**Background**

Growers with small, steep or wet plots can't get a tractor sprayer onto them and now walk the rows with a knapsack. Our dealers want an agricultural crop spraying drone that one person can carry from a pick-up, fill from a canister and fly. We are a specialist maker of light metal and plastic equipment and would build 200 a year.

**Goals**

- Carry 5 litres (5 kg) of spray liquid.
- Weigh 10 kg dry, with batteries.
- Hover loaded for 10 minutes on 2.7 kW. The dealers' charging equipment suits 44.4 V systems.
- Lift at least 1.8 times the loaded weight at full power.
- Treat a strip 3 m wide from 2 m up, at 2 litres a minute or more.
- Make ready, refill and change batteries in the field without tools.
- Let the operator cut all power by hand.

**Constraints**

- Stowed, it must fit a load bed space 1.6 m wide, 1.9 m long and 0.65 m high.
- It stands on stubble: apart from the landing gear, nothing may hang lower than 80 mm above the ground.
- It must take landings at three times its loaded weight, spread over the landing gear.
- People lean on whatever sticks out, and crops snag it. The spray gear must not break before the loaded machine tips over.
- It works outdoors from 0 to 40 °C, wet with rain and its own spray.
- The filler must take the DIN 45 caps used on canisters.
- We can't laminate carbon fibre. Assembly is by hand at a bench, so similar parts must not be easy to mix up.

The designer's answer:

**Lifting five litres**

I start from weight. Ten kilograms dry plus five of liquid is the wish, but without carbon laminate the frame will be aluminium, and my estimate comes to 11.4 kg dry and 16.4 kg loaded. I size everything for that: 161 N.

Four rotors are the simplest layout. To keep the disc area of eight 394 mm propellers they need 557 mm each, and on arms of the same reach the machine is then 1.62 m wide. Shorter arms would cure that, but one dead motor would still bring it down. I choose eight rotors. Eight arms would double the tubes and roots, so each of four arms carries two motors, 395 mm apart. In one plane the blade tips would pass 1 mm from each other; I stand the outer motor on the arm and hang the inner one below it, which leaves some 90 mm of height between the discs where they are closest.

In hover each rotor lifts 20 N. The ideal power for all eight is about 1.3 kW, and at half overall efficiency that is 2.7 kW, or 61 A at 44.4 V. Two six-cell 16 Ah packs in series hold 2 × 22.2 × 16 = 710 Wh; ten minutes takes 450 Wh. Hover needs about 0.5 N m per motor against 0.6 rated. Full thrust of 40 N needs about 1.0 N m, exactly the motor's peak, so there is nothing spare there. The motors drive the propellers directly.

The arm is a 25 × 1 mm tube in 7075. At the outer root clamp's face, 90 mm from where the arm axes meet, two rotors at full thrust give 40 × 0.660 + 40 × 0.265 = 37 N m, which is 85 MPa. Stiffness decides the size: the tip rises about 12 mm, and a 20 mm tube of the same wall would double that. Two split clamps, 46 mm apart, hold each root between two 2 mm plates, and an M4 bolt through plates, clamp and tube fixes roll and reach. The motor saddles are pinned to the tube. Each motor has a high and a low one, because the rotors lean 4° inward; their pins are 3 and 2 mm, so they can't be swapped.

**A spray line wider than the truck**

Nozzles under the outer rotors would need no boom, but they would span only 1.06 m. I want about 2.1 m between the outer nozzles, and that can't travel rigid in a 1.6 m space. So a boom half turns on each side of the landing gear and folds rearward through 86°. Open, the machine is 2.16 m wide; folded, the propellers set the width at 1.45 m and the boom tips set the length at 1.70 m. The arms can therefore stay rigid, with no hinges in the lift path.

A downward pull at a boom's tip tips the loaded machine over its skid at 161 × 186 / 895 = 33 N. At the knuckle's mouth that bends the 12 × 1.5 mm boom tube with 33 × 0.84 = 28 N m, or 239 MPa. 6061 would be at its yield, so this tube is 7075 too. Pushed rearward, the boom loads its lock, a 6 mm plunger 22 mm from the pivot, with 1.35 kN, or 48 MPa in shear. The lug's pair of M4 screws is another tight place: prying over the lug's lower edge pulls each with about 2 kN, some 235 MPa, so these stainless screws are ordered in strength class 70. Folded, the boom is held only by a disc spring and a fibre washer, about 3 N m by estimate. For rough tracks two hook-and-loop straps come in the box, and tie each boom to the rear leg beside it.

Each boom carries two bought 110-015 nozzles with check valves. At 2.8 bar four of them pass 2.3 litres a minute, and the diaphragm pump gives 3.5. Hose runs under the boom, with slack at the fold.

**Tank, batteries and legs**

The tank hangs under the frame, so that draining it barely moves the balance: its liquid sits some 38 mm behind the middle, a shift of about 12 mm. The filler can't be under the plates or the battery plugs, so a snout carries it out behind, its floor falling back into the tank. Below the snout's ceiling the body holds 178 × 190 × 147 mm = 4.97 litres, less 0.2 for corners and grooves, plus nearly 0.4 in the snout: about 5.2 litres.

The packs lie on a deck above the frame, under a canopy with an open tail. They lift over a lip and slide out once their straps are undone. They are in series, so pulling either plug cuts everything. I leave out an automatic cut-off, which would drop the aircraft.

The legs splay 12° to a 372 mm track. A landing at three weights puts 121 N on each. At worst it acts at the skid's end, 119 mm beyond the tee, and gives 87 MPa in the 16 mm skid. The drain hose hangs lowest, at 94 mm.

**Keeping spray out**

The distribution board and flight controller share a printed box. Sealing every lead with its own gland would mean 36 glands; instead all leads leave between two foam gaskets. Speed controllers, receiver and power module are potted and lie outside. Phase leads run inside the arms, with slit grommets at the slots. Each speed controller has its own 20 A fuse. The compass stands on a mast, away from the heavy currents, with pins and flats that keep it pointing at the nose.

**Making two hundred**

Flat plates are laser cut, and the deck, straps and pump bracket are bent after cutting. Tubes are sawn, and drilled or slotted where they need it. Metal clamps are milled, and one leg clamp serves ten places. Skid tees and nozzle clamps come to 1,600 halves a year of each, enough for a mould; each half mates with a copy of itself, so each needs only one shape. The tank is rotationally moulded in HDPE, with bought necks spun in. The canopy is vacuum formed ABS. The box is printed, as 200 a year doesn't earn a mould.

Assembly starts on the lower plate: root saddles, electronics, then finished arms laid in from above and the top plate closed over them. Legs, tank and pump follow from below, then booms, mast, deck and canopy. Propellers go on after the water test. The pump comes off downward with its bracket, and the canopy with four screws.

**Verdicts**

- 5 litres: met, about 5.2.
- 10 kg dry: missed, about 11.4 kg before the changes asked for below, which add to it. This is the price of aluminium. Will the buyer take that? 12 Ah packs would save nearly 1 kg and still miss, and they leave 83 Wh of 533 spare instead of 260 of 710, less than the fifth of a charge that should stay in them.
- 10 minutes on 2.7 kW at 44.4 V: the packs have the energy. Hover takes all the power at 16.4 kg, and 9% more for each kilogram that the changes add; this is missed unless a test at the final weight shows better than half efficiency. If it doesn't, then before release weight must come off or more efficient motors and propellers go on, or the buyer must be asked for more power.
- 1.8 times the loaded weight: 8 × 40 / 161 = 2.0 on paper, or 1.8 if the changes add 1.7 kg; to be tested, with the motors at peak torque.
- 3 m strip: to be tested. The gap between the inner nozzles is 878 mm against 622 mm elsewhere, so evenness needs checking too.
- 2 litres a minute: 2.3 at 2.8 bar; to be tested with the hose losses.
- No tools in the field: met. Plungers, straps, plugs and cap all work by hand.
- Power cut by hand: missed with the rotors turning, as the way to the plugs leads between them; met at either plug once they stand still. A latching contactor on a guarded transmitter switch must cut the supply from afar, and mustn't open by itself in flight; its type, place and drive have to be worked out.
- Stowed size: met, 1.45 × 1.70 × 0.58 m in a space of 1.6 × 1.9 × 0.65 m.
- 80 mm clearance: met, 94 mm.
- Landing: tubes hold on paper, with 87 MPa in the skid and 121 × 58 / 435 = 16 MPa in the splayed leg, where 6061 yields at about 240; the moulded tees are to be tested.
- Boom outlasts tipping: to be tested with a pull at the tip and at the nozzles; the stresses above are below yield with class 70 screws.
- Wet, 0 to 40 °C: missed for the packs, which spray reaches through the canopy's open tail, side holes and chin inlet, and from below. Spray-tight packs with capped balance plugs must replace them; their size and weight have to be worked out, and their fit on the deck and their heat at 40 °C then need testing, as does all the rest in the wet.
- DIN 45 filler: met, the neck's thread is 45 mm with 4 mm pitch.
- Parts not easily mixed up: missed for screws and leads, met for the rest. Some screws with like threads and heads differ only in length or strength. A 40 mm M4 arm bolt in a leg socket catches 1.5 mm of thread instead of 6.5, and so does a 20 mm M3 pinch screw in a root clamp, where a 25 belongs. An 8 mm M3 button screw in a propeller hub catches 1 mm instead of 5, and the 10 mm M4 pump screws fit the boom lugs but aren't ordered in class 70. One of each pair must get another head. Leads with like plugs can be swapped too: the flight controller's eight white motor leads, its black ones to flow meter and level switch, the motors' phase leads and those on the board's ten outlets. All must be numbered. With like hubs either hand of propeller would fit every motor, and only marking and a check could prevent a swap. So the hub screws stand 12 mm apart on anticlockwise motors and propellers, and 15 mm on clockwise ones; one washer has both pairs of holes. The anticlockwise bells are silver and the others black: each arm carries one of each, and the arms beside it carry them the other way round. On the front port and rear starboard arms the outer one is silver. Either motor still fits every seat, so before the propellers go on, each must be checked for its colour and seen to turn the way that goes with it. A propeller can still go on upside down, so each must be checked for lettering that faces up. The caps and saddles of the root clamps differ only in their screw holes, so they lie in separate bins, and the saddles are anodised grey, the caps black. Their pins tell the motor saddles apart; the tee and nozzle clamp halves are identical.

One worry remains. I estimate the arm's second bending mode at 105 to 117 Hz. Hover turns the rotors at 71 to 85 Hz, but above 6,300 rpm they run into it, and full thrust is at 7,200. The arm needs a tube (200 / 105)² = 3.6 times as stiff, to lift this mode to some 200 Hz, above the two-bladed propellers' beat in hover, 142 to 170 Hz; its size, clamps and weight, and a wider gap between the plates, have to be worked out. The first aircraft must be checked for this, tied down, before anyone flies it, and up to full thrust, as the beat climbs to 240 Hz there and still crosses the mode. The model that follows doesn't have the changes to arms, packs, power cut, screw heads and lead numbers yet, and can't be released without them.

design.py (build123d, millimetres) builds the pieces and their assembly, and ends with product, the parts list, where each made piece names the folder of its shop programs. Its other words: bodies: what moves as one, the first standing still; joins: how the copies of a body hold; joints: a tree, each at 0 in the pose drawn; after: joints that move first; holds_by: the pair that keeps a setting, or hand, or load; stops: copies that meet at the end of a range; cables: drawn only; order: each copy with the way it comes from, and how far; show: about six seconds of the product at work; comes_out: pulls right out; slings: cloth or cord fast to two bodies; carries: the load of its use; yearly: how many are made in a year; spec: the ratings, loads, sizes and flows of such a product; drives: what moves each axis; tools: tool points with their payload; balances: it walks, flies, swims or balances. Part 1 of 4:

FILE: design.py
"""Eight-rotor crop sprayer: four tube arms with two motors each, a 5 litre tank and a folding four-nozzle boom."""
import math

from build123d import *


# ---------------------------------------------------------------- sizes
M3_CLEAR, M4_CLEAR = 3.4, 4.5
CLINCH_HOLE = 4.2  # M3 self-clinching nuts and standoffs
SHEET = 2
LEAD_IN = 0.5
PIN_D, PIN_LENGTH, PIN_PLAY = 2, 8, 0.1  # coiled spring pins

# Arms
TUBE_D, TUBE_WALL = 25, 1
ARM_Z = 340  # axis of the arms above the floor
ARM_APEX = 68  # the axes of the front pair, and of the rear pair, meet this far from the middle
ARM_HEADINGS = {"rear port": 45, "rear starboard": 135, "front starboard": 225, "front port": 315}
ARM_START, ARM_LENGTH = 28, 749
TIP_MOTOR, INNER_MOTOR = 750, 355  # from the apex
ROOT_CLAMPS, ROOT_T = (39, 85), 10  # from the apex; their screws are drawn to 0.8 N m
ARM_BOLT_HOLE, ARM_NUT_HOLE = 4.1, 5.4  # an M4 bolt through both plates, the inner root clamp and the tube sets the arm's roll and reach
CLAMP_T, CLAMP_W, CLAMP_H, SADDLE_H = 6, 40, 16, 22  # heights from the tube's axis
CLAMP_SLIT, CLAMP_BOLT_Y, CLAMP_CORNER = 1, 16, 1
MOUNT_PITCH, MOTOR_TILT, PLATE_SCREW_Y = 46, 4, 12  # every rotor leans toward the middle
SADDLE_THREAD, PLATE_THREAD = 10, 7.5
SADDLE_PINS = {-1: PIN_D, 1: 3}  # they clock the low and the high saddle on the tube, and differ so that the two can't be swapped
MOTOR_PLATE_L, MOTOR_PLATE_W = 56, 42
WIRE_X, PHASE_D, PHASE_Y = -15, 5, 5.5  # the sleeved phase leads drop into the tube under the motor
WIRE_SLOT, WIRE_SLOT_X = (16, 8), -10  # passes the motor's plug
ARM_SEATS = [(TIP_MOTOR - ARM_START, 1), (INNER_MOTOR - ARM_START, -1)]  # along the tube, and its upper or lower wall
ARM_WIRE_SLOTS = [(x + wall * WIRE_SLOT_X, wall) for x, wall in ARM_SEATS]
ARM_PIN_HOLES = [(x + wall * side * MOUNT_PITCH / 2, wall, d + PIN_PLAY) for x, wall in ARM_SEATS for side, d in SADDLE_PINS.items()]

# Motors and propellers
MOTOR_D, MOTOR_H, MOTOR_FOOT, MOTOR_PCD, SHAFT_D = 45, 32, 4.5, 25, 4
STATOR_D, STATOR_Z, STATOR_H, STATOR_BORE, SLOTS, POLES = 40, 8, 16, 17, 18, 24
BEARING_D, BEARING_W, BEARING_Z = 13, 5, (2, 21)  # 624-2RS
PROP_D, PROP_PITCH, PROP_HUB_D, PROP_HUB_H = 394, 203, 24, 5  # 15.5 x 8 inch: 40 N at 7200 rpm
PROP_SCREW_X = {1: 6, -1: 7.5}  # they differ by hand, so that a propeller fits only the motors of its own hand
BLADE = [(7, 17, 4.2, 0), (24, 19, 3.8, 0), (45, 33, 3.6, 1), (68, 41, 3.4, 2), (100, 38, 2.9, 3), (135, 31, 2.3, 4), (170, 22, 1.7, 5), (190, 14, 1.2, 6), (PROP_D / 2, 6, 0.8, 6)]  # radius, chord, thickness, rise
BLADE_HEADINGS = (103, 62, -30, 120, -10, 16, 56, 31)  # tip and inner rotor of each arm
ROTOR_HANDS = (-1, 1, 1, -1, -1, 1, 1, -1)  # 1 turns anticlockwise from above

# Centre frame
LOWER_Z, DECK_FLOOR = ARM_Z - CLAMP_H - SHEET, ARM_Z - CLAMP_H  # underside and upper face of the lower plate
TOP_Z = ARM_Z + CLAMP_H + SHEET  # upper face of the top plate
PLATE_QUARTER = [(50, 148), (106, 92), (138, 92)]
TOP_OPENING, SIDE_OPENING, SIDE_OPENING_X = (124, 124), (20, 104), 120  # over the electronics box and the motor plugs
LEAD_NOTCH, LEAD_NOTCH_Y, GUARD_T, GUARD_LIP = 26, 84, 1, 3  # the battery leads go down through it
SPACER_D, SPIGOT_D, SPIGOT_HOLE, SPIGOT_LENGTH = 8, 6.4, 6.5, 4  # a spacer's spigot stands in the lower plate and pilots the leg socket
GROMMET_HOLE = 14  # passes an XT30
LOWER_GROMMET, TOP_GROMMET = (55, -80), (97, -8)

# Landing gear
SKID_X, SKID_D, SKID_LENGTH = 186, 16, 416
SLEEVE_D, SLEEVE_BORE, SLEEVE_LENGTH = 30, 15.5, 118
SKID_Z = SLEEVE_D / 2
LEG_Y, LEG_SPLAY, LEG_LENGTH, LEG_FOOT = 72, 12, 290, 11  # the leg ends LEG_FOOT above the skid's axis
LEG_RUN = (LOWER_Z - SKID_Z) / math.cos(math.radians(LEG_SPLAY))  # skid to lower plate, along the leg
SOCKET_D, SOCKET_DEPTH, SOCKET_PLAY, SOCKET_SCREWS, SOCKET_THREAD = 31, 22, 0.15, (-6, 9), 10.5
SOCKET_ROOF = LEG_RUN - LEG_FOOT - LEG_LENGTH
LEG_BOLT_DROP, SOCKET_SPOT = 12, 1  # below the leg's upper end; depth of the spot faces
TEE_WALL, TEE_LENGTH, TEE_HEIGHT, TEE_SCREW = 3, 34, 29, (18.5, 17)
TEE_BAND, TEE_RELIEF = 7, 0.3  # the tee grips the leg above its screws only, so that they squeeze the skid too
SHELL_SLIT, SHELL_EAR, SHELL_RIM, SHELL_BOSS, BOSS_D, PILOT_RADII, DRAFT = 0.8, 4, 4.5, 9.5, 6.4, (1.25, 1.15), 1.5  # moulded clamp halves, for 2.9 mm screws
SHELL_FILLET = 0.9
RING_D, RING_H, RING_SLIT, RING_EAR, RING_BOLT, RING_REACH = 31, 10, 2, 10, 18.5, 23
RING_BORE = TUBE_D + SOCKET_PLAY
BAR_D, BAR_WALL, BAR_SPAN, BAR_END, BAR_FLAT = 8, 1, 284, 4.5, 14
BAR_DRAIN, BAR_DRAIN_X = 2, 105  # for the anodising bath
BAR_STATION = (SKID_X - BAR_SPAN / 2 - RING_BOLT * math.cos(math.radians(LEG_SPLAY))) / math.sin(math.radians(LEG_SPLAY))
BAR_Y = -LEG_Y - RING_EAR - BAR_WALL
BAR_Z = SKID_Z + BAR_STATION * math.cos(math.radians(LEG_SPLAY)) - RING_BOLT * math.sin(math.radians(LEG_SPLAY))

# Boom
RAIL_STATION, RAIL_T, RAIL_H, RAIL_BOLT_Z, RAIL_EDGE = 213, 4, 40, 15, 5
STOP_STATION, STOP_LENGTH = RAIL_STATION + RAIL_BOLT_Z + (RING_H + PIN_D) / 2, 30  # the rail's clamps slide up to a pin through each leg
PIVOT_OUT = 40  # from the plane of the legs
PIVOT_D, PIVOT_HOLE, PIVOT_SHOULDER, PIVOT_THREAD, HINGE_WASHER_T = 8, 8.1, 16, 11, 1.6  # ISO 7379 shoulder screw with an M6 end
SPRING_D, SPRING_BORE, SPRING_T, SPRING_FITTED = 16, 8.2, 0.9, 1  # DIN 2093 A16, 1.25 high when free
HINGE_NUT_FLATS, HINGE_NUT_T = 10, 3  # ISO 4035 M6
SHIM_D, SHIM_T = 18, 0.5  # between the disc spring and the knuckle
LOCK_X, LOCK_THREAD, LOCK_PIN, LOCK_HOLE, LOCK_STROKE, LOCK_BODY = 22, 10, 6, 6.2, 6, 14  # an M10 x 1 indexing plunger locks the open boom
BOOM_D, BOOM_WALL, BOOM_RISE, BOOM_SWEEP = 12, 1.5, 1.5, 4
BOOM_FOLD = 90 - BOOM_SWEEP
LUG_W, LUG_NOSE, LUG_SHELF, LUG_BOTTOM, LUG_TOP, LUG_SCREW_Y, LUG_THREAD = 30, 16, -5, -12, 6, 9, 9.5
LUG_TILT, LUG_BACK = LEG_SPLAY - BOOM_RISE, PIVOT_OUT - RING_EAR - RAIL_T
KNUCKLE_W, KNUCKLE_H, KNUCKLE_LENGTH, TONGUE_T, TONGUE_END, KNUCKLE_BOLT = 24, 16, 61, 8, 33, 49
BOOM_START, BOOM_LENGTH, NOZZLES, TIES = 37, 864, (259, 883), (411, 576, 736)  # from the pivot
NOZZLE_CLAMP_D, NOZZLE_SCREW, NOZZLE_STEM, NOZZLE_THREAD = 34, (10.5, 11.5), 10, 18
NOZZLE_HEEL, NOZZLE_HEEL_Z = (20, 2), 14.5  # the clamp's halves bear on each other above the boom, so that their screws squeeze the nozzle's stem too
NOZZLE_PORT_Z, NOZZLE_PORT_X, NOZZLE_SEAT_Z, VALVE_Z, VALVE_DROOP = -29, 47, -84, -48, 25
STRAINER_D, STRAINER_H, STRAINER_RIM = 10, 18, (13, 1)

# Tank, pump and plumbing
TANK_W, TANK_L, TANK_H, TANK_WALL = 184, 196, 166, 3
TANK_Y, TANK_GAP = 26, 6
TANK_Z = LOWER_Z - TANK_GAP - TANK_H
TANK_CORNER, TANK_BILGE, TANK_SHOULDER = 30, 24, 9
SNOUT_W, SNOUT_END, SNOUT_TOP, SNOUT_UNDER, FILLER_Y = 78, 233, 153, (92, 118), 194
FILLER_D, FILLER_TOP, FILLER_THREAD, FILLER_PITCH = 45, 178, 12, 4  # DIN 45 canister neck
OUTLET_D, OUTLET_DROP, OUTLET_THREAD, GASKET_T, GASKET_SQUEEZED = 28, 16, 10, 2, 1.7  # 28 mm bottle neck
NECK_WALL, NECK_PILOT = 3, 2  # the holes in the tank are NECK_PILOT under the necks' threads
STRAP_Y, STRAP_W, STRAP_T, STRAP_BOLT_X, STRAP_TAB, STRAP_BEND = 58, 12, 1.5, 100, 105, 1.5
SWITCH_X, SWITCH_HOLE, SWITCH_STEM = 40, 16, 12  # the level switch in the floor, beside the outlet
PAD_SIZE, PAD_CORNER, PAD_Y = (140, 16, 9), 3, (-51, 66)  # clear of the strap grooves, squeezed to TANK_GAP
PUMP_Y, PUMP_TOP, PUMP_D, PUMP_LENGTH, PUMP_FOOT = -110, 315, 52, 110, 31
PUMP_PORT_Z, PUMP_PORT_X, PUMP_ELBOW_X, PUMP_SCREW_X, PUMP_SCREW_Z = -12, 38, 60, 13, (-35, -51)
PUMP_TIE, PUMP_TIE_SINK = 38, 8
PUMP_SOCKET_AT = (31, 10, -62)
BRACKET_T, BRACKET_W, BRACKET_DROP, BRACKET_BEND, BRACKET_CORNER, BRACKET_RELIEF = 3, 46, 66, 3, 4, 8
BRACKET_WING, BRACKET_NECK, BRACKET_REACH = 77, 37, 67
BRACKET_SCREWS = [(x, y) for x in (-33, 33) for y in (-123, -140)]  # beside the pump and ahead of its ports, so that it comes off from below
HOSE_D, HOSE_BORE, FITTING_D, HOSE_GRIP, FITTING_REACH = 8, 5, 13, 12, 21  # 8 mm push-in fittings
CROSS_Z, CROSS_TURN, COCK_Z, METER_X, METER_D, METER_REACH, METER_TIES = 214, -45, 178, 25, 20, 28, 8

# Canopy and what it hides
CANOPY_W, CANOPY_WALL, CANOPY_H, CANOPY_TAIL, CANOPY_EDGE = 172, 1.4, 148, 194, 9
CANOPY_DRAFT, CANOPY_DRAW = 3.5, 42  # the sides lean in, to come off a forming tool that draws so far forward of upright
CANOPY_INLET_R, CANOPY_INLET_REACH, CANOPY_INLET_H = 130, 8, 14  # the air inlet is cut from below, and shows as an arch in the sloping chin
CANOPY_BROW, CANOPY_NOSE, CANOPY_CHIN = (-80, CANOPY_H), [(-127, 131), (-150, 106), (-170, 76), (-180, 50), (-174, 24)], (-156, 0)
CANOPY_CHEEK = [(CANOPY_W / 2, -70), (83, -124), (75, -149), (60, -170), (40, -186)]
CANOPY_SCOOP, CANOPY_SCOOP_R = [(CANOPY_TAIL, CANOPY_H - 5), (88, 62), (88, 0)], 65
CANOPY_WINDOW = [(-47, 139), (-84, 72), (-162, 70)]
CANOPY_SLASHES = [[(-139, 48), (-87, 44), (-50, 32), (-114, 34)], [(-54, 42), (-12, 39), (12, 30), (-35, 32)], [(4, 39), (36, 36), (56, 29), (23, 30)]]
POST_SIZE, POST_Y, POST_THREAD = (10, 10, 25), (-65, 5, 48), 7.5
POST_SIDE_Z = POST_SIZE[2] / 2
CANOPY_LEAN = math.tan(math.radians(CANOPY_DRAFT))
POST_X = CANOPY_W / 2 - CANOPY_LEAN * POST_SIDE_Z - CANOPY_WALL - POST_SIZE[0] / 2
TRAY_Z, TRAY_FRONT, TRAY_REAR, TRAY_TONGUE, TRAY_BEND = TOP_Z + POST_SIZE[2], -107, 88, 100, 2
BATTERY, BATTERY_Y, BATTERY_EDGE, BELT_W, BELT_T = (65, 190, 76), -7, 4, 20, 1.5
BATTERY_PAD, BATTERY_PAD_Y, BUFFER_Z = (96, 28, 3), (-36, 68), 22
BATTERY_SEAT = SHEET + BATTERY_PAD[2]  # above the deck's underside
WALL_H, BELT_SLOT, BELT_SLOT_Z, LIP_H = 62, (BELT_W + 2, 4), 52, 16  # the deck's front wall holds the straps; its lips shut the packs in
DECK_HALF, DECK_EAR, LIP_ROOT = BATTERY[0], 18, 1  # each lip stands LIP_ROOT and a bend's radius clear of the packs
SIDE_LIPS, REAR_LIPS = [(-52, -8), (61, 85)], [(-62, -44), (-21, 21), (44, 62)]
MAST_AT, MAST_D, MAST_LENGTH, MAST_GRIP = (95, 21), 6, 190, 12
MAST_FLAT, MAST_FLAT_DEPTH, FOOT_PIN_Y, HEAD_PIN_Y = 8, 0.5, -5.5, -8  # flats and pins keep the compass pointing at the nose
FOOT_D, FOOT_H, HEAD_D, HEAD_NECK, HEAD_H, ANTENNA_D, ANTENNA_H = 16, 22, 30, 13, 24, 52, 13
MAST_TIES, ANTENNA_LEAD = (535, 490, 418), 3
MAST_BORE = MAST_D + SOCKET_PLAY
MAST_TOP = TOP_Z + FOOT_H - MAST_GRIP + MAST_LENGTH

# Electrics between the plates
BOARD_SIZE, BOARD_CORNER, BOARD_T, BOARD_HOLES, BOARD_LIFT = (100, 100), 12, 2, (42, 42), 6
BOARD_Z = DECK_FLOOR + BOARD_LIFT
OUTLET_X, OUTLET_Y, PIN_PITCH, PLUG_GRIP = 43, (-27, -9, 9, 27), 5, 0.04  # XT30 sockets
PUMP_OUTLET, MODULE_OUTLET, INLET, INLET_HOLE, MAIN_LEAD = (27, -41), (-27, -41), (8, 35), 4.8, 6  # the battery leads are 8 AWG
OUTLETS = [(side * OUTLET_X, y) for side in (1, -1) for y in OUTLET_Y] + [PUMP_OUTLET, MODULE_OUTLET]
BOX_W, BOX_CORNER, BOX_WALL, BOX_RIM, BOX_RIM_T, COVER_H = 106, 15.5, 1.5, 6, 3, 9  # the box round board and flight controller
SEAM_Z, SEAM_GAP, BOX_GASKET_T = 351.5, 8, 6  # every lead leaves the box between its two foam gaskets
BOX_SCREW, BOX_BOSS, INSERT_D, INSERT_LENGTH, VENT_HOLE, VENT_D = 55, 8, 4, 4, 4, 12
ESC_SIZE, ESC_X, ESC_Y = (24, 48, 10), (83, 120), 27
MOTOR_PLUG, MOTOR_TONGUE, MOTOR_SOCKET = (13, 6, 14), (10, 4, 5), (16, 9, 10)  # MR30
CONTROLLER_SIZE, CONTROLLER_Y, CONTROLLER_PAD = (38, 58, 16), -6, 3
RECEIVER_SIZE, RECEIVER_Y, MODULE_SIZE, MODULE_Y = (40, 24, 12), 130, (42, 28, 12), -130
INLET_SOCKET, INLET_SOCKET_Y, INLET_SOCKET_LUG = (40, 28, 22), 126, 26
SUPPLY_PLUG, SUPPLY_TONGUE, SUPPLY_PLUG_Z = (26, 24, 14), (22, 10, 10), 14  # QS8; they face outboard, away from the filler

UP = (Align.CENTER, Align.CENTER, Align.MIN)
DOWN = (Align.CENTER, Align.CENTER, Align.MAX)
FLIP = Rot(180, 0, 0)
ALONG_X, ALONG_Y = (0, 90, 0), (-90, 0, 0)

# ---------------------------------------------------------------- places
ARMS = [Pos(0, math.copysign(ARM_APEX, math.sin(math.radians(a))), ARM_Z) * Rot(0, 0, a) for a in ARM_HEADINGS.values()]
OVER = Rot(0, 180, 0)
MOUNTS = [at for arm in ARMS for at in (arm * Pos(TIP_MOTOR, 0, 0), arm * Pos(INNER_MOTOR, 0, 0) * OVER)]
MOTOR_SEAT = Pos(0, 0, SADDLE_H) * Rot(0, -MOTOR_TILT, 0)
MOTORS = [at * MOTOR_SEAT * Pos(0, 0, SHEET) for at in MOUNTS]
SPINS = [at * (OVER if k % 2 else Pos()) * Rot(0, 0, a - list(ARM_HEADINGS.values())[k // 2]) for k, (at, a) in enumerate(zip(MOTORS, BLADE_HEADINGS))]
BELLS = [at * (FLIP if k % 2 else Pos()) for k, at in enumerate(SPINS)]
PROPS = [at * Pos(0, 0, (-1) ** k * (MOTOR_H + PROP_HUB_H / 2)) for k, at in enumerate(SPINS)]
MOUNT_CLAMPS = [at * Pos(s * MOUNT_PITCH / 2, 0, 0) for at in MOUNTS for s in (-1, 1)]
PLATE_HOLES = GridLocations(MOUNT_PITCH, 2 * PLATE_SCREW_Y, 2, 2).local_locations
ROOTS = [arm * Pos(s, 0, 0) for arm in ARMS for s in ROOT_CLAMPS]
ROOT_BOLTS = [at * Pos(0, s * CLAMP_BOLT_Y, 0) for at in ROOTS for s in (-1, 1)]
ARM_BOLTS = ROOTS[0::2]
MOUNT_BOLTS = [at * Pos(0, s * CLAMP_BOLT_Y, 0) for at in MOUNT_CLAMPS for s in (-1, 1)]
MOTOR_HOLES = PolarLocations(MOTOR_PCD / 2, 4, 45, rotate=False).local_locations

SIDES = [Pos(), Rot(0, 0, 180)]  # port, starboard
GEARS = [side * Pos(SKID_X, 0, SKID_Z) * Rot(0, -LEG_SPLAY, 0) for side in SIDES]
LEGS = [gear * Pos(0, s * LEG_Y, 0) for gear in GEARS for s in (-1, 1)]
FRONT_LEGS = (0, 3)
SOCKETS = [leg * Pos(0, 0, LEG_FOOT + LEG_LENGTH) for leg in LEGS]
SOCKET_TOP = Pos(0, 0, SOCKET_ROOF) * Rot(0, LEG_SPLAY, 0)
SOCKET_BOLTS = [at * SOCKET_TOP * Pos(x, 0, 0) for at in SOCKETS for x in SOCKET_SCREWS]
LEG_BOLTS = [at * Pos(0, 0, -LEG_BOLT_DROP) * Rot(90, 0, 0) for at in SOCKETS]
TEE_BOLTS = [leg * side * Pos(SHELL_EAR, *TEE_SCREW) * Rot(ALONG_X) for leg in LEGS for side in SIDES]
RAILS = [gear * Pos(RING_EAR, 0, RAIL_STATION) for gear in GEARS]
RAIL_RINGS = [gear * Pos(0, s * LEG_Y, RAIL_STATION + z) * Rot(0, 0, -s * 90) * (Pos() if s > 0 else FLIP) for gear in GEARS for s in (-1, 1) for z in (-RAIL_BOLT_Z, RAIL_BOLT_Z)]
RAIL_BOLTS = [rail * Pos(0, s * (LEG_Y - RING_BOLT), z) * Rot(ALONG_X) for rail in RAILS for s in (-1, 1) for z in (-RAIL_BOLT_Z, RAIL_BOLT_Z)]
BAR_RINGS = [LEGS[k] * Pos(0, 0, BAR_STATION) * Rot(0, 0, 180) * over for k, over in zip(FRONT_LEGS, (Pos(), FLIP))]
BAR_BOLTS = [Pos(s * BAR_SPAN / 2, -LEG_Y, BAR_Z) * Rot(90, 0, 0) for s in (1, -1)]
PIVOTS = [gear * Pos(PIVOT_OUT, 0, RAIL_STATION) * Rot(0, LUG_TILT, 0) for gear in GEARS]
BOOMS = [at * Rot(0, 0, s * BOOM_SWEEP) for at, s in zip(PIVOTS, (1, -1))]
LOCKS = [at * Pos(LOCK_X, 0, LUG_BOTTOM) for at in PIVOTS]
NOZZLE_AT = [boom * Pos(x, 0, 0) for boom in BOOMS for x in NOZZLES]
NOZZLE_BOLTS = [at * side * Pos(NOZZLE_SCREW[0], -SHELL_EAR, s * NOZZLE_SCREW[1]) * Rot(90, 0, 0) for at in NOZZLE_AT for side in SIDES for s in (-1, 1)]

TANK = Pos(0, TANK_Y, TANK_Z)
STRAPS = [Pos(0, TANK_Y + s * STRAP_Y, TANK_Z) for s in (-1, 1)]
STRAP_BOLTS = [(s * STRAP_BOLT_X, at.position.Y) for at in STRAPS for s in (1, -1)]
PUMP = Pos(0, PUMP_Y, PUMP_TOP)
PUMP_HOLES = [(s * PUMP_SCREW_X, z) for s in (-1, 1) for z in PUMP_SCREW_Z]
PUMP_TIES = GridLocations(PUMP_TIE, PUMP_TIE, 2, 2).local_locations
PUMP_PORTS = [side * Pos(PUMP_ELBOW_X, 0, PUMP_PORT_Z) * FLIP for side in SIDES]  # suction, delivery
PUMP_SOCKET = Pos(PUMP_SOCKET_AT) * Rot(0, 0, 90)
CROSS = Pos(-PUMP_ELBOW_X, PUMP_Y, CROSS_Z) * Rot(0, 0, CROSS_TURN)
COCK = Pos(-PUMP_ELBOW_X, PUMP_Y, COCK_Z)
METER = Pos(METER_X, BAR_Y + (BAR_D + METER_D) / 2, BAR_Z)
OUTLET = TANK * Pos(0, 0, -OUTLET_DROP)
OUTLET_ELBOW_Z = -8.5
SWITCH = Pos(SWITCH_X, 0, 0) * FLIP  # on the tank
FILLER = Pos(0, FILLER_Y, SNOUT_TOP)
TANK_HOLES = [(FILLER, FILLER_D - NECK_PILOT), (FLIP, OUTLET_D - NECK_PILOT), (SWITCH, SWITCH_HOLE)]

POSTS = [Pos(s * POST_X, y, TOP_Z) * SIDES[s < 0] for s in (1, -1) for y in POST_Y]
POST_FACE = Pos(POST_SIZE[0] / 2, 0, POST_SIDE_Z) * Rot(0, 90 - CANOPY_DRAFT, 0)
POST_BOLTS = [(at.position.X, at.position.Y) for at in POSTS]
CANOPY_BOLTS = [at * POST_FACE * Pos(0, 0, CANOPY_WALL) for at in POSTS if at.position.Y > POST_Y[0] + 1]
BOARD_BOLTS = [(sx * BOARD_HOLES[0], sy * BOARD_HOLES[1]) for sx in (1, -1) for sy in (1, -1)]
BOX_BOLTS = [(sx * BOX_SCREW, sy * BOX_SCREW) for sx in (1, -1) for sy in (1, -1)]
COVER_Z, TRAY_RIM_Z = SEAM_Z + SEAM_GAP / 2, SEAM_Z - SEAM_GAP / 2
GASKET_BITE = (2 * BOX_GASKET_T - SEAM_GAP) / 3  # the squeeze, shared among the three faces
ESCS = [Pos(sx * x, sy * ESC_Y, DECK_FLOOR) * SIDES[sy < 0] for sx, sy in ((1, 1), (-1, 1), (-1, -1), (1, -1)) for x in ESC_X]
ESC_SOCKET = Pos(0, 0, ESC_SIZE[2] + MOTOR_SOCKET[1] / 2) * Rot(ALONG_Y)
MOTOR_PLUGS = [*[at * ESC_SOCKET for at in ESCS], PUMP * PUMP_SOCKET]
SUPPLY_MOUTHS = [side * Pos(INLET_SOCKET[0] / 2, 0, SUPPLY_PLUG_Z) * Rot(0, 0, -90) for side in SIDES]
SUPPLY_PLUGS = [Pos(0, INLET_SOCKET_Y, TOP_Z) * at for at in SUPPLY_MOUTHS]
BATTERY_PADS = [*[Pos(0, y, TRAY_Z + SHEET) for y in BATTERY_PAD_Y], Pos(0, TRAY_FRONT + SHEET, TRAY_Z + BUFFER_Z) * Rot(ALONG_Y)]
BATTERIES = [Pos(s * BATTERY[0] / 2, BATTERY_Y, TRAY_Z + BATTERY_SEAT + BATTERY[2] / 2) * over for s, over in ((1, Pos()), (-1, OVER))]


def spot(at, x=0.0, y=0.0, z=0.0):
    """A point of a place, in the product's frame."""
    return (at * Pos(x, y, z)).position


def way(at, x, y, z):
    """A direction of a place, in the product's frame."""
    return (spot(at, x, y, z) - at.position).normalized()


def plan(places):
    return [(at.position.X, at.position.Y) for at in places]


def turned(points):
    """The half section (radius, z) of a round piece."""
    with BuildSketch(Plane.XZ) as half:
        with BuildLine():
            Polyline(*points, close=True)
        make_face()
    return half.sketch


def ring(outer, inner, plane=Plane.XY):
    with BuildSketch(plane) as section:
        Circle(outer / 2)
        Circle(inner / 2, mode=Mode.SUBTRACT)
    return section.sketch


# ---------------------------------------------------------------- centre frame
def plate_outline():
    half = PLATE_QUARTER + [(x, -y) for x, y in reversed(PLATE_QUARTER)]
    with BuildSketch() as outline:
        Polygon(*[(-x, y) for x, y in half], *reversed(half), align=None)
        fillet(outline.vertices(), 10)
        with Locations(*plan(ROOT_BOLTS)):
            Circle(M3_CLEAR / 2, mode=Mode.SUBTRACT)
    return outline.sketch


def make_lower_plate():
    with BuildPart() as plate:
        extrude(plate_outline(), SHEET)
        with Locations(*BOARD_BOLTS, *STRAP_BOLTS, *BRACKET_SCREWS):
            Hole(CLINCH_HOLE / 2)
        with Locations(*plan(ARM_BOLTS)):
            Hole(ARM_NUT_HOLE / 2)
        with Locations(*plan(SOCKET_BOLTS)):
            Hole(SPIGOT_HOLE / 2)
        with Locations(LOWER_GROMMET):
            Hole(GROMMET_HOLE / 2)
        with BuildSketch():  # lightening window under the electronics box
            RectangleRounded(90, 86, 22)
        extrude(amount=SHEET, mode=Mode.SUBTRACT)
    return plate.part


def lead_notch(grow=0):
    """From the top plate's opening toward the supply socket."""
    with BuildSketch() as notch:
        with Locations((0, LEAD_NOTCH_Y)):
            Circle(LEAD_NOTCH / 2 + grow)
            Rectangle(LEAD_NOTCH + 2 * grow, LEAD_NOTCH_Y - TOP_OPENING[1] / 2, align=(Align.CENTER, Align.MAX))
    return notch.sketch


def make_top_plate():
    notch = lead_notch()
    with BuildPart() as plate:
        extrude(plate_outline(), SHEET)
        with BuildSketch():
            RectangleRounded(*TOP_OPENING, 10)
            add(notch)
            with GridLocations(2 * SIDE_OPENING_X, 0, 2, 1):
                RectangleRounded(*SIDE_OPENING, 8)
        extrude(amount=SHEET, mode=Mode.SUBTRACT)
        with Locations(*POST_BOLTS):
            Hole(M3_CLEAR / 2)
        with Locations(*plan(ARM_BOLTS)):
            Hole(ARM_BOLT_HOLE / 2)
        with Locations(MAST_AT, *plan(SOCKET_BOLTS)):
            Hole(M4_CLEAR / 2)
        with Locations(MAST_AT), Locations((0, FOOT_PIN_Y)):
            Hole((PIN_D + PIN_PLAY) / 2)
        with Locations(TOP_GROMMET):
            Hole(GROMMET_HOLE / 2)
        with Locations((INLET_SOCKET_LUG, INLET_SOCKET_Y), (-INLET_SOCKET_LUG, INLET_SOCKET_Y)):
            Hole(CLINCH_HOLE / 2)
    return plate.part


def tube(diameter, wall, length, plane=Plane.XY):
    with BuildPart() as piece:
        extrude(ring(diameter, diameter - 2 * wall, plane), length)
    return piece.part


SPACER_PROFILE = [(SPIGOT_D / 2 - 0.3, -SPIGOT_LENGTH), (SPIGOT_D / 2, 0.3 - SPIGOT_LENGTH), (SPIGOT_D / 2, 0), (SPACER_D / 2, 0), (SPACER_D / 2, 2 * CLAMP_H)]


def make_frame_spacer():
    with BuildPart() as spacer:
        revolve(turned([(M4_CLEAR / 2, -SPIGOT_LENGTH), *SPACER_PROFILE, (M4_CLEAR / 2, 2 * CLAMP_H)]), Axis.Z)
    return spacer.part


# ---------------------------------------------------------------- arms
def make_arm_tube():
    with BuildPart() as arm:
        extrude(ring(TUBE_D, TUBE_D - 2 * TUBE_WALL, Plane.YZ), ARM_LENGTH)
        for x, wall in ARM_WIRE_SLOTS:
            with BuildSketch(), Locations((x, 0)):
                SlotOverall(*WIRE_SLOT)
            extrude(amount=wall * TUBE_D, mode=Mode.SUBTRACT)
        for x, wall, d in ARM_PIN_HOLES:
            with Locations((x, 0, wall * TUBE_D / 2)):
                Cylinder(d / 2, TUBE_D / 2, mode=Mode.SUBTRACT)
        with Locations((ROOT_CLAMPS[0] - ARM_START, 0, 0)):
            Cylinder(ARM_BOLT_HOLE / 2, TUBE_D + 2, mode=Mode.SUBTRACT)
    return arm.part


def clamp_section(height, faced=False):
    """Half a split clamp; a top that is faced afterwards keeps square corners."""
    with BuildSketch(Plane.YZ) as section:
        with Locations((0, CLAMP_SLIT / 2)):
            Rectangle(CLAMP_W, height - CLAMP_SLIT / 2, align=(Align.CENTER, Align.MIN))
        fillet(section.vertices().group_by(Axis.Y)[0] if faced else section.vertices(), CLAMP_CORNER)
        Circle(TUBE_D / 2, mode=Mode.SUBTRACT)
    return section.sketch


def root_clamp(hole):
    """Its bore's edges are chamfered, so that they don't bite the tube where it bends most."""
    with BuildPart() as clamp:
        extrude(clamp_section(CLAMP_H), ROOT_T / 2, both=True)
        with Locations(Plane.YZ.offset(ROOT_T / 2), Plane.ZY.offset(ROOT_T / 2)):
            Cone(TUBE_D / 2 - LEAD_IN, TUBE_D / 2 + LEAD_IN, 2 * LEAD_IN, align=DOWN, mode=Mode.SUBTRACT)
        with GridLocations(0, 2 * CLAMP_BOLT_Y, 1, 2):
            Hole(hole / 2)
        Hole(ARM_BOLT_HOLE / 2)
    return clamp.part


def make_root_cap():
    return root_clamp(M3_CLEAR)


def make_root_saddle():
    return root_clamp(3)


def make_clamp_cap():
    with BuildPart() as clamp:
        extrude(clamp_section(CLAMP_H), CLAMP_T / 2, both=True)
        with GridLocations(0, 2 * CLAMP_BOLT_Y, 1, 2):
            Hole(M3_CLEAR / 2)
    return clamp.part


def saddle_seat(side):
    """The motor plate's underside, seen from the high (1) or the low (-1) saddle."""
    return Pos(-side * MOUNT_PITCH / 2, 0, 0) * MOTOR_SEAT * Pos(side * MOUNT_PITCH / 2, 0, 0)


def motor_saddle(side):
    with BuildPart() as saddle:
        extrude(clamp_section(SADDLE_H + 3, faced=True), CLAMP_T / 2, both=True)
        split(bisect_by=Plane(saddle_seat(side)), keep=Keep.BOTTOM)
        with Locations((0, 0, CLAMP_SLIT / 2)), GridLocations(0, 2 * CLAMP_BOLT_Y, 1, 2):
            Cylinder(1.25, SADDLE_H + 3, align=UP, mode=Mode.SUBTRACT)
            Cylinder(1.5, SADDLE_THREAD, align=UP, mode=Mode.SUBTRACT)
        with Locations(saddle_seat(side)), GridLocations(0, 2 * PLATE_SCREW_Y, 1, 2):
            Cylinder(1.25, PLATE_THREAD + 1.5, align=DOWN, mode=Mode.SUBTRACT)
            Cylinder(1.5, PLATE_THREAD, align=DOWN, mode=Mode.SUBTRACT)
        Hole(SADDLE_PINS[side] / 2)
    return saddle.part


def make_high_saddle():
    return motor_saddle(1)


def make_low_saddle():
    return motor_saddle(-1)


def make_motor_plate():
    with BuildPart() as plate:
        with BuildSketch():
            RectangleRounded(MOTOR_PLATE_L, MOTOR_PLATE_W, 5)
        extrude(amount=SHEET)
        with Locations(*PLATE_HOLES, *MOTOR_HOLES):
            Hole(M3_CLEAR / 2)
        Hole(5)  # clears the shaft's circlip
        with BuildSketch():  # passes the motor's lead and plug
            SlotCenterPoint((WIRE_X / 2, 0), (WIRE_X, 0), WIRE_SLOT[1])
        extrude(amount=SHEET, mode=Mode.SUBTRACT)
    return plate.part


def make_hub_washer():
    with BuildPart() as washer:
        Cylinder(PROP_HUB_D / 2 - 1, SHEET, align=UP)
        for hand, x in PROP_SCREW_X.items():  # a quarter turn apart, so that one washer serves both hands
            with PolarLocations(x, 2, 90 if hand < 0 else 0):
                Hole(M3_CLEAR / 2)
    return washer.part


# ---------------------------------------------------------------- bought: motor and propeller
def make_motor_base():
    low, high = BEARING_Z
    seat, web = BEARING_D / 2, BEARING_D / 2 - 1
    with BuildPart() as base:
        revolve(turned([(seat, 0), (MOTOR_D / 2 - 3, 0), (MOTOR_D / 2 - 0.5, 3), (MOTOR_D / 2 - 0.5, MOTOR_FOOT), (10, MOTOR_FOOT), (10, STATOR_Z), (STATOR_BORE / 2, STATOR_Z),
                        (STATOR_BORE / 2, high + BEARING_W), (seat, high + BEARING_W), (seat, high), (web, high), (web, low + BEARING_W), (seat, low + BEARING_W)]), Axis.Z)
        with Locations(*MOTOR_HOLES):
            Cylinder(1.5, MOTOR_FOOT, align=UP, mode=Mode.SUBTRACT)
        with PolarLocations(-WIRE_X, 4):  # air inlets; the leads leave by one
            Cylinder(3.5, MOTOR_FOOT, align=UP, mode=Mode.SUBTRACT)
    return base.part


def make_motor_stator():
    with BuildPart() as stator:
        with BuildSketch():
            Circle(STATOR_D / 2)
            Circle(STATOR_D / 2 - 1, mode=Mode.SUBTRACT)
            with PolarLocations(STATOR_D / 2, SLOTS, 180 / SLOTS):
                Rectangle(4, 1.4, mode=Mode.SUBTRACT)
            Circle(12)
            Circle(STATOR_BORE / 2, mode=Mode.SUBTRACT)
        extrude(amount=STATOR_H)
        with Locations((0, 0, STATOR_H / 2)), PolarLocations(15.5, SLOTS):  # wound teeth
            Box(7.4, 3.8, STATOR_H + 4)
    return stator.part


def motor_bell(hand):
    rim, hub, shoulder = MOTOR_D / 2, PROP_HUB_D / 2 - 1, BEARING_Z[1] + BEARING_W
    with BuildPart() as bell:
        revolve(turned([(0, 0.3), (SHAFT_D / 2, 0.3), (SHAFT_D / 2, BEARING_Z[0] - 0.65), (1.6, BEARING_Z[0] - 0.65), (1.6, BEARING_Z[0]), (SHAFT_D / 2, BEARING_Z[0]), (SHAFT_D / 2, shoulder), (3.2, shoulder), (3.2, shoulder + 1),
                        (rim - 1, shoulder + 1), (rim - 1, MOTOR_FOOT + 1), (rim, MOTOR_FOOT + 1), (rim, MOTOR_H - 3.5), (rim - 1.5, MOTOR_H - 2.5), (hub, MOTOR_H), (SHAFT_D / 2, MOTOR_H),
                        (SHAFT_D / 2, MOTOR_H + PROP_HUB_H - 1), (0, MOTOR_H + PROP_HUB_H - 1)]), Axis.Z)
        with Locations((0, 0, STATOR_Z)), PolarLocations(STATOR_D / 2 + 0.3, POLES):  # magnets
            Box(1.5, 4, STATOR_H, align=(Align.MIN, Align.CENTER, Align.MIN))
        with Locations((0, 0, shoulder)):
            with PolarLocations(16, 6, 30):  # cooling windows
                Cylinder(4, 8, align=UP, mode=Mode.SUBTRACT)
            with GridLocations(2 * PROP_SCREW_X[hand], 0, 2, 1):
                Cylinder(1.5, 8, align=UP, mode=Mode.SUBTRACT)
    return bell.part


def make_motor_bell_ccw():
    return motor_bell(1)


def make_motor_bell_cw():
    return motor_bell(-1)


def make_bearing_inner_ring():
    return tube(6.9, (6.9 - SHAFT_D) / 2, BEARING_W)


def make_bearing_outer_ring():
    return tube(BEARING_D, 2.8, BEARING_W)


def make_circlip():
    with BuildPart() as clip:
        extrude(ring(7, 3.2), 0.6)
        Box(4, 2.7, 2, align=(Align.MIN, Align.CENTER, Align.CENTER), mode=Mode.SUBTRACT)
    return clip.part


def aerofoil(radius, chord, thickness, rise, hand):
    """A blade section; its leading edge is raised, and leads the way that the hand turns."""
    angle = min(math.degrees(math.atan(PROP_PITCH / (2 * math.pi * radius))), 0.45 * (radius - BLADE[0][0]))
    camber = 0.04 * chord * min(angle / 8, 1)
    half = [(0.03, 0.45), (0.12, 0.82), (0.32, 1), (0.65, 0.75), (1, 0.15)]
    upper, lower = ([(chord * (0.42 - u), 4 * camber * u * (1 - u) + s * t * thickness / 2) for u, t in half] for s in (1, -1))
    points = [Vector(p).rotate(Axis.Z, angle) for p in (*reversed(upper), (0.42 * chord, 0), *lower)]
    with BuildSketch(Plane.YZ.offset(radius)) as section:
        with BuildLine():
            skin = Spline(*[(hand * p.X, p.Y + rise) for p in points])
            Line(skin @ 1, skin @ 0)
        make_face()
    return section.sketch


def propeller(hand):
    with BuildPart() as blade:
        loft([aerofoil(*row, hand) for row in BLADE])
    with BuildPart() as prop:
        Cylinder(PROP_HUB_D / 2, PROP_HUB_H)
        with PolarLocations(0, 2):
            add(blade.part)
        Hole(SHAFT_D / 2 + 0.05)
        with GridLocations(2 * PROP_SCREW_X[hand], 0, 2, 1):
            Hole(1.6)
    return prop.part


def make_propeller_ccw():
    return propeller(1)


def make_propeller_cw():
    return propeller(-1)


# ---------------------------------------------------------------- landing gear
def make_leg_socket():
    with BuildPart() as socket:
        with Locations((0, 0, -SOCKET_DEPTH)):
            Cylinder(SOCKET_D / 2, SOCKET_DEPTH + SOCKET_ROOF + SOCKET_D / 4, align=UP)
        Cylinder((TUBE_D + SOCKET_PLAY) / 2, SOCKET_DEPTH, align=DOWN, mode=Mode.SUBTRACT)
        chamfer(socket.faces().sort_by(Axis.Z)[0].edges(), 0.5)
        split(bisect_by=Plane(SOCKET_TOP), keep=Keep.BOTTOM)
        with Locations(*[SOCKET_TOP * Pos(x, 0, 0) for x in SOCKET_SCREWS]):
            Cylinder(2, SOCKET_THREAD, align=DOWN, mode=Mode.SUBTRACT)
            Cylinder(1.65, SOCKET_ROOF + 5, align=DOWN, mode=Mode.SUBTRACT)
            Cylinder(SPIGOT_HOLE / 2, SPIGOT_LENGTH - SHEET + LEAD_IN, align=DOWN, mode=Mode.SUBTRACT)
        with Locations((0, 0, -LEG_BOLT_DROP)):
            Cylinder(M4_CLEAR / 2, SOCKET_D + 2, rotation=ALONG_Y, mode=Mode.SUBTRACT)
            with GridLocations(0, 2 * (SOCKET_D - SOCKET_SPOT), 1, 2):  # spot faces for head and nut
                Cylinder(5, SOCKET_D, rotation=ALONG_Y, mode=Mode.SUBTRACT)
    return socket.part


def make_leg():
    with BuildPart() as leg:
        extrude(ring(TUBE_D, TUBE_D - 2 * TUBE_WALL), LEG_LENGTH)
        with Locations((0, 0, LEG_LENGTH - LEG_BOLT_DROP)):
            Cylinder(M4_CLEAR / 2, TUBE_D + 2, rotation=ALONG_Y, mode=Mode.SUBTRACT)
        with Locations((0, 0, STOP_STATION - LEG_FOOT)):
            Cylinder(PIN_D / 2, TUBE_D + 2, rotation=ALONG_Y, mode=Mode.SUBTRACT)
    return leg.part


def make_skid():
    return tube(SKID_D, TUBE_WALL, SKID_LENGTH)


def make_skid_sleeve():
    return tube(SLEEVE_D, (SLEEVE_D - SLEEVE_BORE) / 2, SLEEVE_LENGTH)


def tee_outside():
    """One half of a skid tee before its grooves and holes: the skid along Y, the leg along Z."""
    collar, barrel = TUBE_D / 2 + TEE_WALL, SKID_D / 2 + TEE_WALL
    with BuildPart() as tee:
        Cylinder(barrel, TEE_LENGTH, rotation=ALONG_Y)
        revolve(turned([(0, 0), (barrel - 1, 0), (collar, LEG_FOOT - 1), (collar, TEE_HEIGHT), (0, TEE_HEIGHT)]), Axis.Z)
        with BuildSketch(Plane.YZ):
            with Locations((0, TEE_SCREW[1])):
                SlotCenterToCenter(2 * TEE_SCREW[0], 2 * SHELL_RIM)
        extrude(amount=SHELL_EAR, taper=DRAFT)
        split(bisect_by=Plane.YZ.offset(SHELL_SLIT / 2))
        roots = tee.edges().filter_by_position(Axis.X, SHELL_SLIT, SHELL_EAR + 0.1).filter_by_position(Axis.Y, -collar, collar)
        fillet(roots.filter_by_position(Axis.Z, TEE_SCREW[1] - SHELL_RIM, TEE_SCREW[1] + SHELL_RIM), SHELL_FILLET)
        with BuildSketch(Plane.YZ.offset(SHELL_EAR)), Locations((-TEE_SCREW[0], TEE_SCREW[1])):  # takes the other half's screw
            Circle(BOSS_D / 2)
        extrude(amount=SHELL_BOSS - SHELL_EAR, taper=DRAFT)
    return tee.part


def tee_grooves(past=0):
    with BuildPart() as grooves:
        Cylinder(SKID_D / 2, TEE_LENGTH + 2 * past, rotation=ALONG_Y)
        revolve(turned([(0, 0), (SKID_D / 2 - 1, 0), (TUBE_D / 2 - 2, LEG_FOOT), (TUBE_D / 2 + TEE_RELIEF, LEG_FOOT), (TUBE_D / 2, TEE_HEIGHT - TEE_BAND),
                        (TUBE_D / 2, TEE_HEIGHT + past), (0, TEE_HEIGHT + past)]), Axis.Z)
    return grooves.part


def make_skid_tee_half():
    outside, grooves = tee_outside(), tee_grooves()
    with BuildPart() as tee:
        add(outside)
        add(grooves, mode=Mode.SUBTRACT)
        with Locations(Plane.YZ):
            with Locations(TEE_SCREW):
                Hole(M3_CLEAR / 2)
            with Locations((-TEE_SCREW[0], TEE_SCREW[1])):
                Cone(*PILOT_RADII, SHELL_BOSS, align=UP, mode=Mode.SUBTRACT)
    return tee.part


def leg_clamp_section():
    with BuildSketch() as section:
        Circle(RING_D / 2)
        Rectangle(RING_REACH, 2 * RING_EAR, align=(Align.MIN, Align.CENTER))
        fillet(section.vertices().filter_by_position(Axis.X, 1, RING_D / 2), 2.5)
        fillet(section.vertices().group_by(Axis.X)[-1], 1)
        Circle(RING_BORE / 2, mode=Mode.SUBTRACT)
    return section.sketch


def make_leg_clamp():
    with BuildPart() as clamp:
        extrude(leg_clamp_section(), RING_H / 2, both=True)
        chamfer([edge for face in clamp.faces().filter_by(Plane.XY) for edge in face.inner_wires()[0].edges()], LEAD_IN)
        Box(RING_REACH, RING_SLIT, RING_H, align=(Align.MIN, Align.CENTER, Align.CENTER), mode=Mode.SUBTRACT)
        with Locations((RING_BOLT, 0, 0)):
            Cylinder(1.5, 2 * RING_EAR, rotation=ALONG_Y, mode=Mode.SUBTRACT)  # the far ear is tapped
            Cylinder(M3_CLEAR / 2, RING_EAR, rotation=ALONG_Y, align=UP, mode=Mode.SUBTRACT)
    return clamp.part


def make_cross_bar():
    """A tube with both ends pressed flat."""
    end, flat_w = BAR_SPAN / 2 + BAR_END, math.pi * (BAR_D - BAR_WALL) / 2 + BAR_WALL
    round_to = end - BAR_FLAT - 1.2 * BAR_D
    with BuildPart() as bar:
        for wall, mode in ((0, Mode.ADD), (BAR_WALL - 0.05, Mode.SUBTRACT)):
            with BuildSketch(Plane.YZ.offset(round_to)):
                SlotOverall(BAR_D - 2 * wall + 0.02, BAR_D - 2 * wall, rotation=90)
            with BuildSketch(Plane.YZ.offset(end - BAR_FLAT)):
                SlotOverall(flat_w - 2 * wall, 2 * BAR_WALL - 2 * wall, rotation=90)
            loft(ruled=True, mode=mode)
        with BuildSketch(Plane.YZ.offset(end)):
            SlotOverall(flat_w, 2 * BAR_WALL, rotation=90)
        extrude(amount=-BAR_FLAT)
        with Locations((BAR_SPAN / 2, 0, 0)):
            Cylinder(M3_CLEAR / 2, BAR_D, rotation=ALONG_Y, mode=Mode.SUBTRACT)
        mirror(about=Plane.YZ)
        extrude(ring(BAR_D, BAR_D - 2 * BAR_WALL, Plane.YZ), round_to, both=True)
        with Locations((0, 0, -BAR_D / 2)), GridLocations(2 * BAR_DRAIN_X, 0, 2, 1):
            Cylinder(BAR_DRAIN / 2, BAR_D / 2, mode=Mode.SUBTRACT)
    return bar.part


# ---------------------------------------------------------------- boom
def make_boom_rail():
    with BuildPart() as rail:
        with BuildSketch():
            RectangleRounded(2 * (LEG_Y - RING_BOLT + RAIL_EDGE), RAIL_H, 4)
        extrude(amount=RAIL_T)
        with GridLocations(2 * (LEG_Y - RING_BOLT), 2 * RAIL_BOLT_Z, 2, 2):
            Hole(M3_CLEAR / 2)
        with GridLocations(2 * LUG_SCREW_Y, 0, 2, 1):
            Hole(M4_CLEAR / 2)
    return rail.part


LUG_SEAT = Rot(0, -LUG_TILT, 0) * Pos(-LUG_BACK, 0, 0) * Rot(0, -90, 0)  # its face on the rail


def make_boom_lug():
    """The shelf that the boom turns on, and that carries its lock; the wall stops the boom open and folded."""
    with BuildPart() as lug:
        with BuildSketch(Plane.XY.offset(LUG_BOTTOM)):
            with Locations((LUG_NOSE, 0)):
                Circle(LUG_W / 2)
                Rectangle(PIVOT_OUT + LUG_NOSE, LUG_W, align=(Align.MAX, Align.CENTER))
        extrude(amount=LUG_TOP - LUG_BOTTOM)
        split(bisect_by=Plane(LUG_SEAT), keep=Keep.BOTTOM)
        with Locations((-KNUCKLE_W / 2, 0, LUG_SHELF)):
            Box(LUG_W + LUG_NOSE, LUG_W, LUG_W, align=(Align.MIN, Align.CENTER, Align.MIN), mode=Mode.SUBTRACT)
        Hole(PIVOT_HOLE / 2)
        with Locations((LOCK_X, 0)):
            Hole(LOCK_THREAD / 2)
        with Locations(LUG_SEAT), GridLocations(0, 2 * LUG_SCREW_Y, 1, 2):
            Cylinder(2, LUG_THREAD, align=DOWN, mode=Mode.SUBTRACT)
            Cylinder(1.65, LUG_THREAD + 2, align=DOWN, mode=Mode.SUBTRACT)
    return lug.part


def knuckle_section():
    """Round on one corner, so that it folds; the square heel meets the lug's wall when the boom is open."""
    r, lean = KNUCKLE_W / 2, math.radians(BOOM_SWEEP)
    touch = (-r * math.cos(lean), r * math.sin(lean))
    heel = (-r * (1 + math.sin(lean)) / math.cos(lean), -r)
    with BuildSketch() as section:
        with BuildLine():
            Polyline(touch, heel, (KNUCKLE_LENGTH, -r), (KNUCKLE_LENGTH, r), (0, r))
            RadiusArc(touch, (0, r), r)
        make_face()
    return section.sketch

def make_boom_knuckle():
    with BuildPart() as knuckle:
        extrude(knuckle_section(), KNUCKLE_H / 2, both=True)
        with Locations(*[(TONGUE_END, 0, s * (KNUCKLE_H + TONGUE_T) / 2) for s in (-1, 1)]):
            Box(TONGUE_END + KNUCKLE_W, KNUCKLE_W, KNUCKLE_H, align=(Align.MAX, Align.CENTER, Align.CENTER), mode=Mode.SUBTRACT)
        Hole(PIVOT_HOLE / 2)
        with PolarLocations(LOCK_X, 1, -BOOM_SWEEP):
            Hole(LOCK_HOLE / 2)
        with Locations(Plane.YZ.offset(KNUCKLE_LENGTH)):
            CounterSinkHole((BOOM_D + SOCKET_PLAY) / 2, BOOM_D / 2 + 0.5, KNUCKLE_LENGTH - BOOM_START, 90)
        with Locations(Plane.XZ), Locations((KNUCKLE_BOLT, 0)):
            Hole(M3_CLEAR / 2)
    return knuckle.part


def make_boom_tube():
    with BuildPart() as boom:
        extrude(ring(BOOM_D, BOOM_D - 2 * BOOM_WALL, Plane.YZ), BOOM_LENGTH)
        with Locations(Plane.XZ), Locations((KNUCKLE_BOLT - BOOM_START, 0)):
            Hole(M3_CLEAR / 2)
    return boom.part


def nozzle_clamp_outside():
    """One half of a nozzle clamp before its grooves and holes: the boom along X, the nozzle's stem below it."""
    with BuildPart() as clamp:
        with BuildSketch(Plane.XZ):
            RectangleRounded(*[2 * (v + SHELL_RIM) for v in NOZZLE_SCREW], SHELL_RIM)
        extrude(amount=SHELL_EAR, taper=DRAFT)
        Cylinder(BOOM_D / 2 + 2.5, NOZZLE_CLAMP_D, rotation=ALONG_X)
        Cylinder(NOZZLE_STEM / 2 + 2.4, 20, align=DOWN)
        split(bisect_by=Plane.XZ.offset(SHELL_SLIT / 2))
        ears = clamp.edges().filter_by_position(Axis.Y, -SHELL_EAR - 0.1, 0.1 - SHELL_EAR)
        beside_boom = ears.filter_by(Axis.X).filter_by_position(Axis.Z, -NOZZLE_SCREW[1], NOZZLE_SCREW[1])
        beside_stem = ears.filter_by(Axis.Z).filter_by_position(Axis.X, -NOZZLE_SCREW[0], NOZZLE_SCREW[0])
        fillet(beside_boom + beside_stem, SHELL_FILLET)
        with BuildSketch(Plane.XZ.offset(SHELL_EAR)), Locations((-NOZZLE_SCREW[0], 0)), GridLocations(0, 2 * NOZZLE_SCREW[1], 1, 2):  # take the other half's screws
            Circle(BOSS_D / 2)
        extrude(amount=SHELL_BOSS - SHELL_EAR, taper=DRAFT)
        with BuildSketch(Plane.XZ), Locations((0, NOZZLE_HEEL_Z)):
            SlotOverall(*NOZZLE_HEEL)
        extrude(amount=SHELL_SLIT / 2)
    return clamp.part


def nozzle_clamp_grooves(past=0):
    with BuildPart() as grooves:
        Cylinder(BOOM_D / 2, NOZZLE_CLAMP_D + 2 * past, rotation=ALONG_X)
        Cylinder(NOZZLE_STEM / 2, 20 + past, align=DOWN)
    return grooves.part


def make_nozzle_clamp_half():
    outside, grooves = nozzle_clamp_outside(), nozzle_clamp_grooves()
    with BuildPart() as clamp:
        add(outside)
        add(grooves, mode=Mode.SUBTRACT)
        with Locations(Plane.XZ), GridLocations(0, 2 * NOZZLE_SCREW[1], 1, 2):
            with Locations((NOZZLE_SCREW[0], 0)):
                Hole(M3_CLEAR / 2)
            with Locations((-NOZZLE_SCREW[0], 0)):
                Cone(*PILOT_RADII, SHELL_BOSS, align=UP, mode=Mode.SUBTRACT)
    return clamp.part


# ---------------------------------------------------------------- bought: nozzles, pump, fittings, hose
def push_in(reach):
    """An 8 mm push-in socket along Z, its mouth at reach."""
    with BuildPart() as socket:
        revolve(turned([(0, 0), (5, 0), (5, reach - HOSE_GRIP - 3), (FITTING_D / 2, reach - HOSE_GRIP - 1), (FITTING_D / 2, reach - 3), (5, reach - 3), (5, reach - 1.5), (6, reach - 1.5), (6, reach), (0, reach)]), Axis.Z)
    return socket.part


def waterway(reach, past=HOSE_BORE / 2):
    with BuildPart() as bore:
        revolve(turned([(0, -past), (HOSE_BORE / 2 - 0.1, -past), (HOSE_BORE / 2 - 0.1, reach - HOSE_GRIP), (HOSE_D / 2, reach - HOSE_GRIP), (HOSE_D / 2, reach), (0, reach)]), Axis.Z)
    return bore.part


VALVE = Pos(0, 0, VALVE_Z) * Rot(0, -90 - VALVE_DROOP, 0)
INBOARD, OUTBOARD, DOWNWARD = Rot(0, -90, 0), Rot(0, 90, 0), FLIP


def nozzle_body(ports):
    """The liquid comes down to the anti-drip valve's chamber, and goes back under its diaphragm to the tip."""
    socket, bore = push_in(NOZZLE_PORT_X), waterway(NOZZLE_PORT_X, -4)
    mouths = [Pos(0, 0, NOZZLE_PORT_Z) * port for port in ports]
    with BuildPart() as body:
        revolve(turned([(0, -7), (NOZZLE_STEM / 2, -7), (NOZZLE_STEM / 2, -20), (7.5, -20), (7.5, NOZZLE_SEAT_Z + 8), (9, NOZZLE_SEAT_Z + 8), (9, NOZZLE_SEAT_Z), (0, NOZZLE_SEAT_Z)]), Axis.Z)
        with Locations(*mouths):
            add(socket)
        if len(ports) == 1:
            with Locations(Pos(0, 0, NOZZLE_PORT_Z) * OUTBOARD):
                Cylinder(4.5, 17, align=UP)
        with Locations(VALVE):
            Cylinder(7.2, 22, align=UP)
            with Locations((0, 0, 22)):
                Cylinder(9, 8, align=UP)
                Cylinder(6, 6, align=UP, mode=Mode.SUBTRACT)
            with Locations((3.5, 0, -1), (-3.5, 0, -1)):
                Cylinder(1.6, 24, align=UP, mode=Mode.SUBTRACT)
        with Locations(*mouths):
            add(bore, mode=Mode.SUBTRACT)
        with Locations((0, 0, NOZZLE_PORT_Z)):
            Cylinder(1.9, 10, rotation=ALONG_X, mode=Mode.SUBTRACT)
        with Locations((0, 0, NOZZLE_PORT_Z + 3)):
            Cylinder(2.2, NOZZLE_PORT_Z - VALVE_Z, align=DOWN, mode=Mode.SUBTRACT)
        with Locations((0, 0, NOZZLE_SEAT_Z)):
            Cylinder(2.2, VALVE_Z - NOZZLE_SEAT_Z - 3, align=UP, mode=Mode.SUBTRACT)
            Cylinder(STRAINER_D / 2 + 0.5, STRAINER_H + 5, align=UP, mode=Mode.SUBTRACT)
            Cylinder(STRAINER_RIM[0] / 2 + 0.1, STRAINER_RIM[1], align=UP, mode=Mode.SUBTRACT)
    return body.part


def make_through_nozzle():
    return nozzle_body([INBOARD, OUTBOARD])


def make_end_nozzle():
    return nozzle_body([INBOARD])


def make_valve_cap():
    with BuildPart() as cap:
        revolve(turned([(9, 22), (11.5, 22), (11.5, 37), (8, 38), (7, 44), (0, 44), (0, 41), (4, 41), (4, 30), (9, 30)]), Axis.Z)
        with Locations((0, 0, 29.5)), PolarLocations(11.5, 6):
            Box(3, 2.5, 13)
    return cap.part


def make_nozzle_cap():
    with BuildPart() as cap:
        revolve(turned([(9, 10), (11, 10), (12.5, 7), (12.5, -4), (10.5, -10), (7.5, -14), (5, -14), (5, -2), (9, -2)]), Axis.Z)
        with Locations((0, 0, 2)), PolarLocations(12.5, 2, 90):  # finger wings
            Box(5, 3, 10)
    return cap.part


def make_spray_tip():
    with BuildPart() as tip:
        revolve(turned([(2.2, 0), (7.5, 0), (7.5, -2), (5, -2), (5, -16), (3.5, -19), (0, -19), (0, -17.5), (1, -17), (2.2, -14)]), Axis.Z)
        with Locations((0, 0, -19)):
            Box(10, 0.9, 5, mode=Mode.SUBTRACT)  # the fan lies along the boom
    return tip.part


def make_tip_strainer():  # comes out with the tip
    rim, lip = STRAINER_RIM[0] / 2, STRAINER_RIM[1]
    with BuildPart() as strainer:
        revolve(turned([(3.5, 0), (rim, 0), (rim, lip), (STRAINER_D / 2, lip), (3, STRAINER_H), (0, STRAINER_H), (0, STRAINER_H - 1), (2, STRAINER_H - 1)]), Axis.Z)
        with Locations((0, 0, 3)):  # windows, covered by 100 mesh gauze with openings of 0.15
            Box(STRAINER_D, 4, STRAINER_H - 5, align=UP, mode=Mode.SUBTRACT)
    return strainer.part


def make_pump_head():
    socket, bore = push_in(FITTING_REACH), waterway(FITTING_REACH)
    with BuildPart() as head:
        with BuildSketch():
            RectangleRounded(PUMP_D, PUMP_D, 12)
        extrude(amount=-26)
        fillet(head.edges().group_by(Axis.Z)[-1], 3)
        with Locations((0, 0, PUMP_PORT_Z)):
            Cylinder(8.5, 2 * PUMP_PORT_X, rotation=ALONG_X)
            Cylinder(7, 2 * PUMP_ELBOW_X, rotation=ALONG_X)
        with Locations(*PUMP_PORTS):  # both ports turn downward
            Sphere(8, rotation=(0, 0, 90))
            add(socket)
            add(bore, mode=Mode.SUBTRACT)
            Cylinder(2.2, PUMP_ELBOW_X - 6, rotation=(0, -90, 0), align=UP, mode=Mode.SUBTRACT)
        with Locations((0, 0, -26)):  # pumping chamber, with the inlet and outlet valve seats
            Cylinder(18, 5, align=UP, mode=Mode.SUBTRACT)
            with GridLocations(20, 0, 2, 1):
                Cylinder(2.5, 14, align=UP, mode=Mode.SUBTRACT)
        with GridLocations(PUMP_TIE, PUMP_TIE, 2, 2):
            CounterBoreHole(M3_CLEAR / 2, 3.1, PUMP_TIE_SINK)
    return head.part


def make_pump_diaphragm():
    with BuildPart() as diaphragm:
        with BuildSketch(Plane.XY.offset(-26)):
            RectangleRounded(PUMP_D, PUMP_D, 12)
        extrude(amount=-1.5)
        with Locations((0, 0, -27.5)), PolarLocations(10, 3):  # pistons on the wobble plate
            Cylinder(5, 4.5, align=DOWN)
        with GridLocations(PUMP_TIE, PUMP_TIE, 2, 2):
            Hole(1.5)
    return diaphragm.part
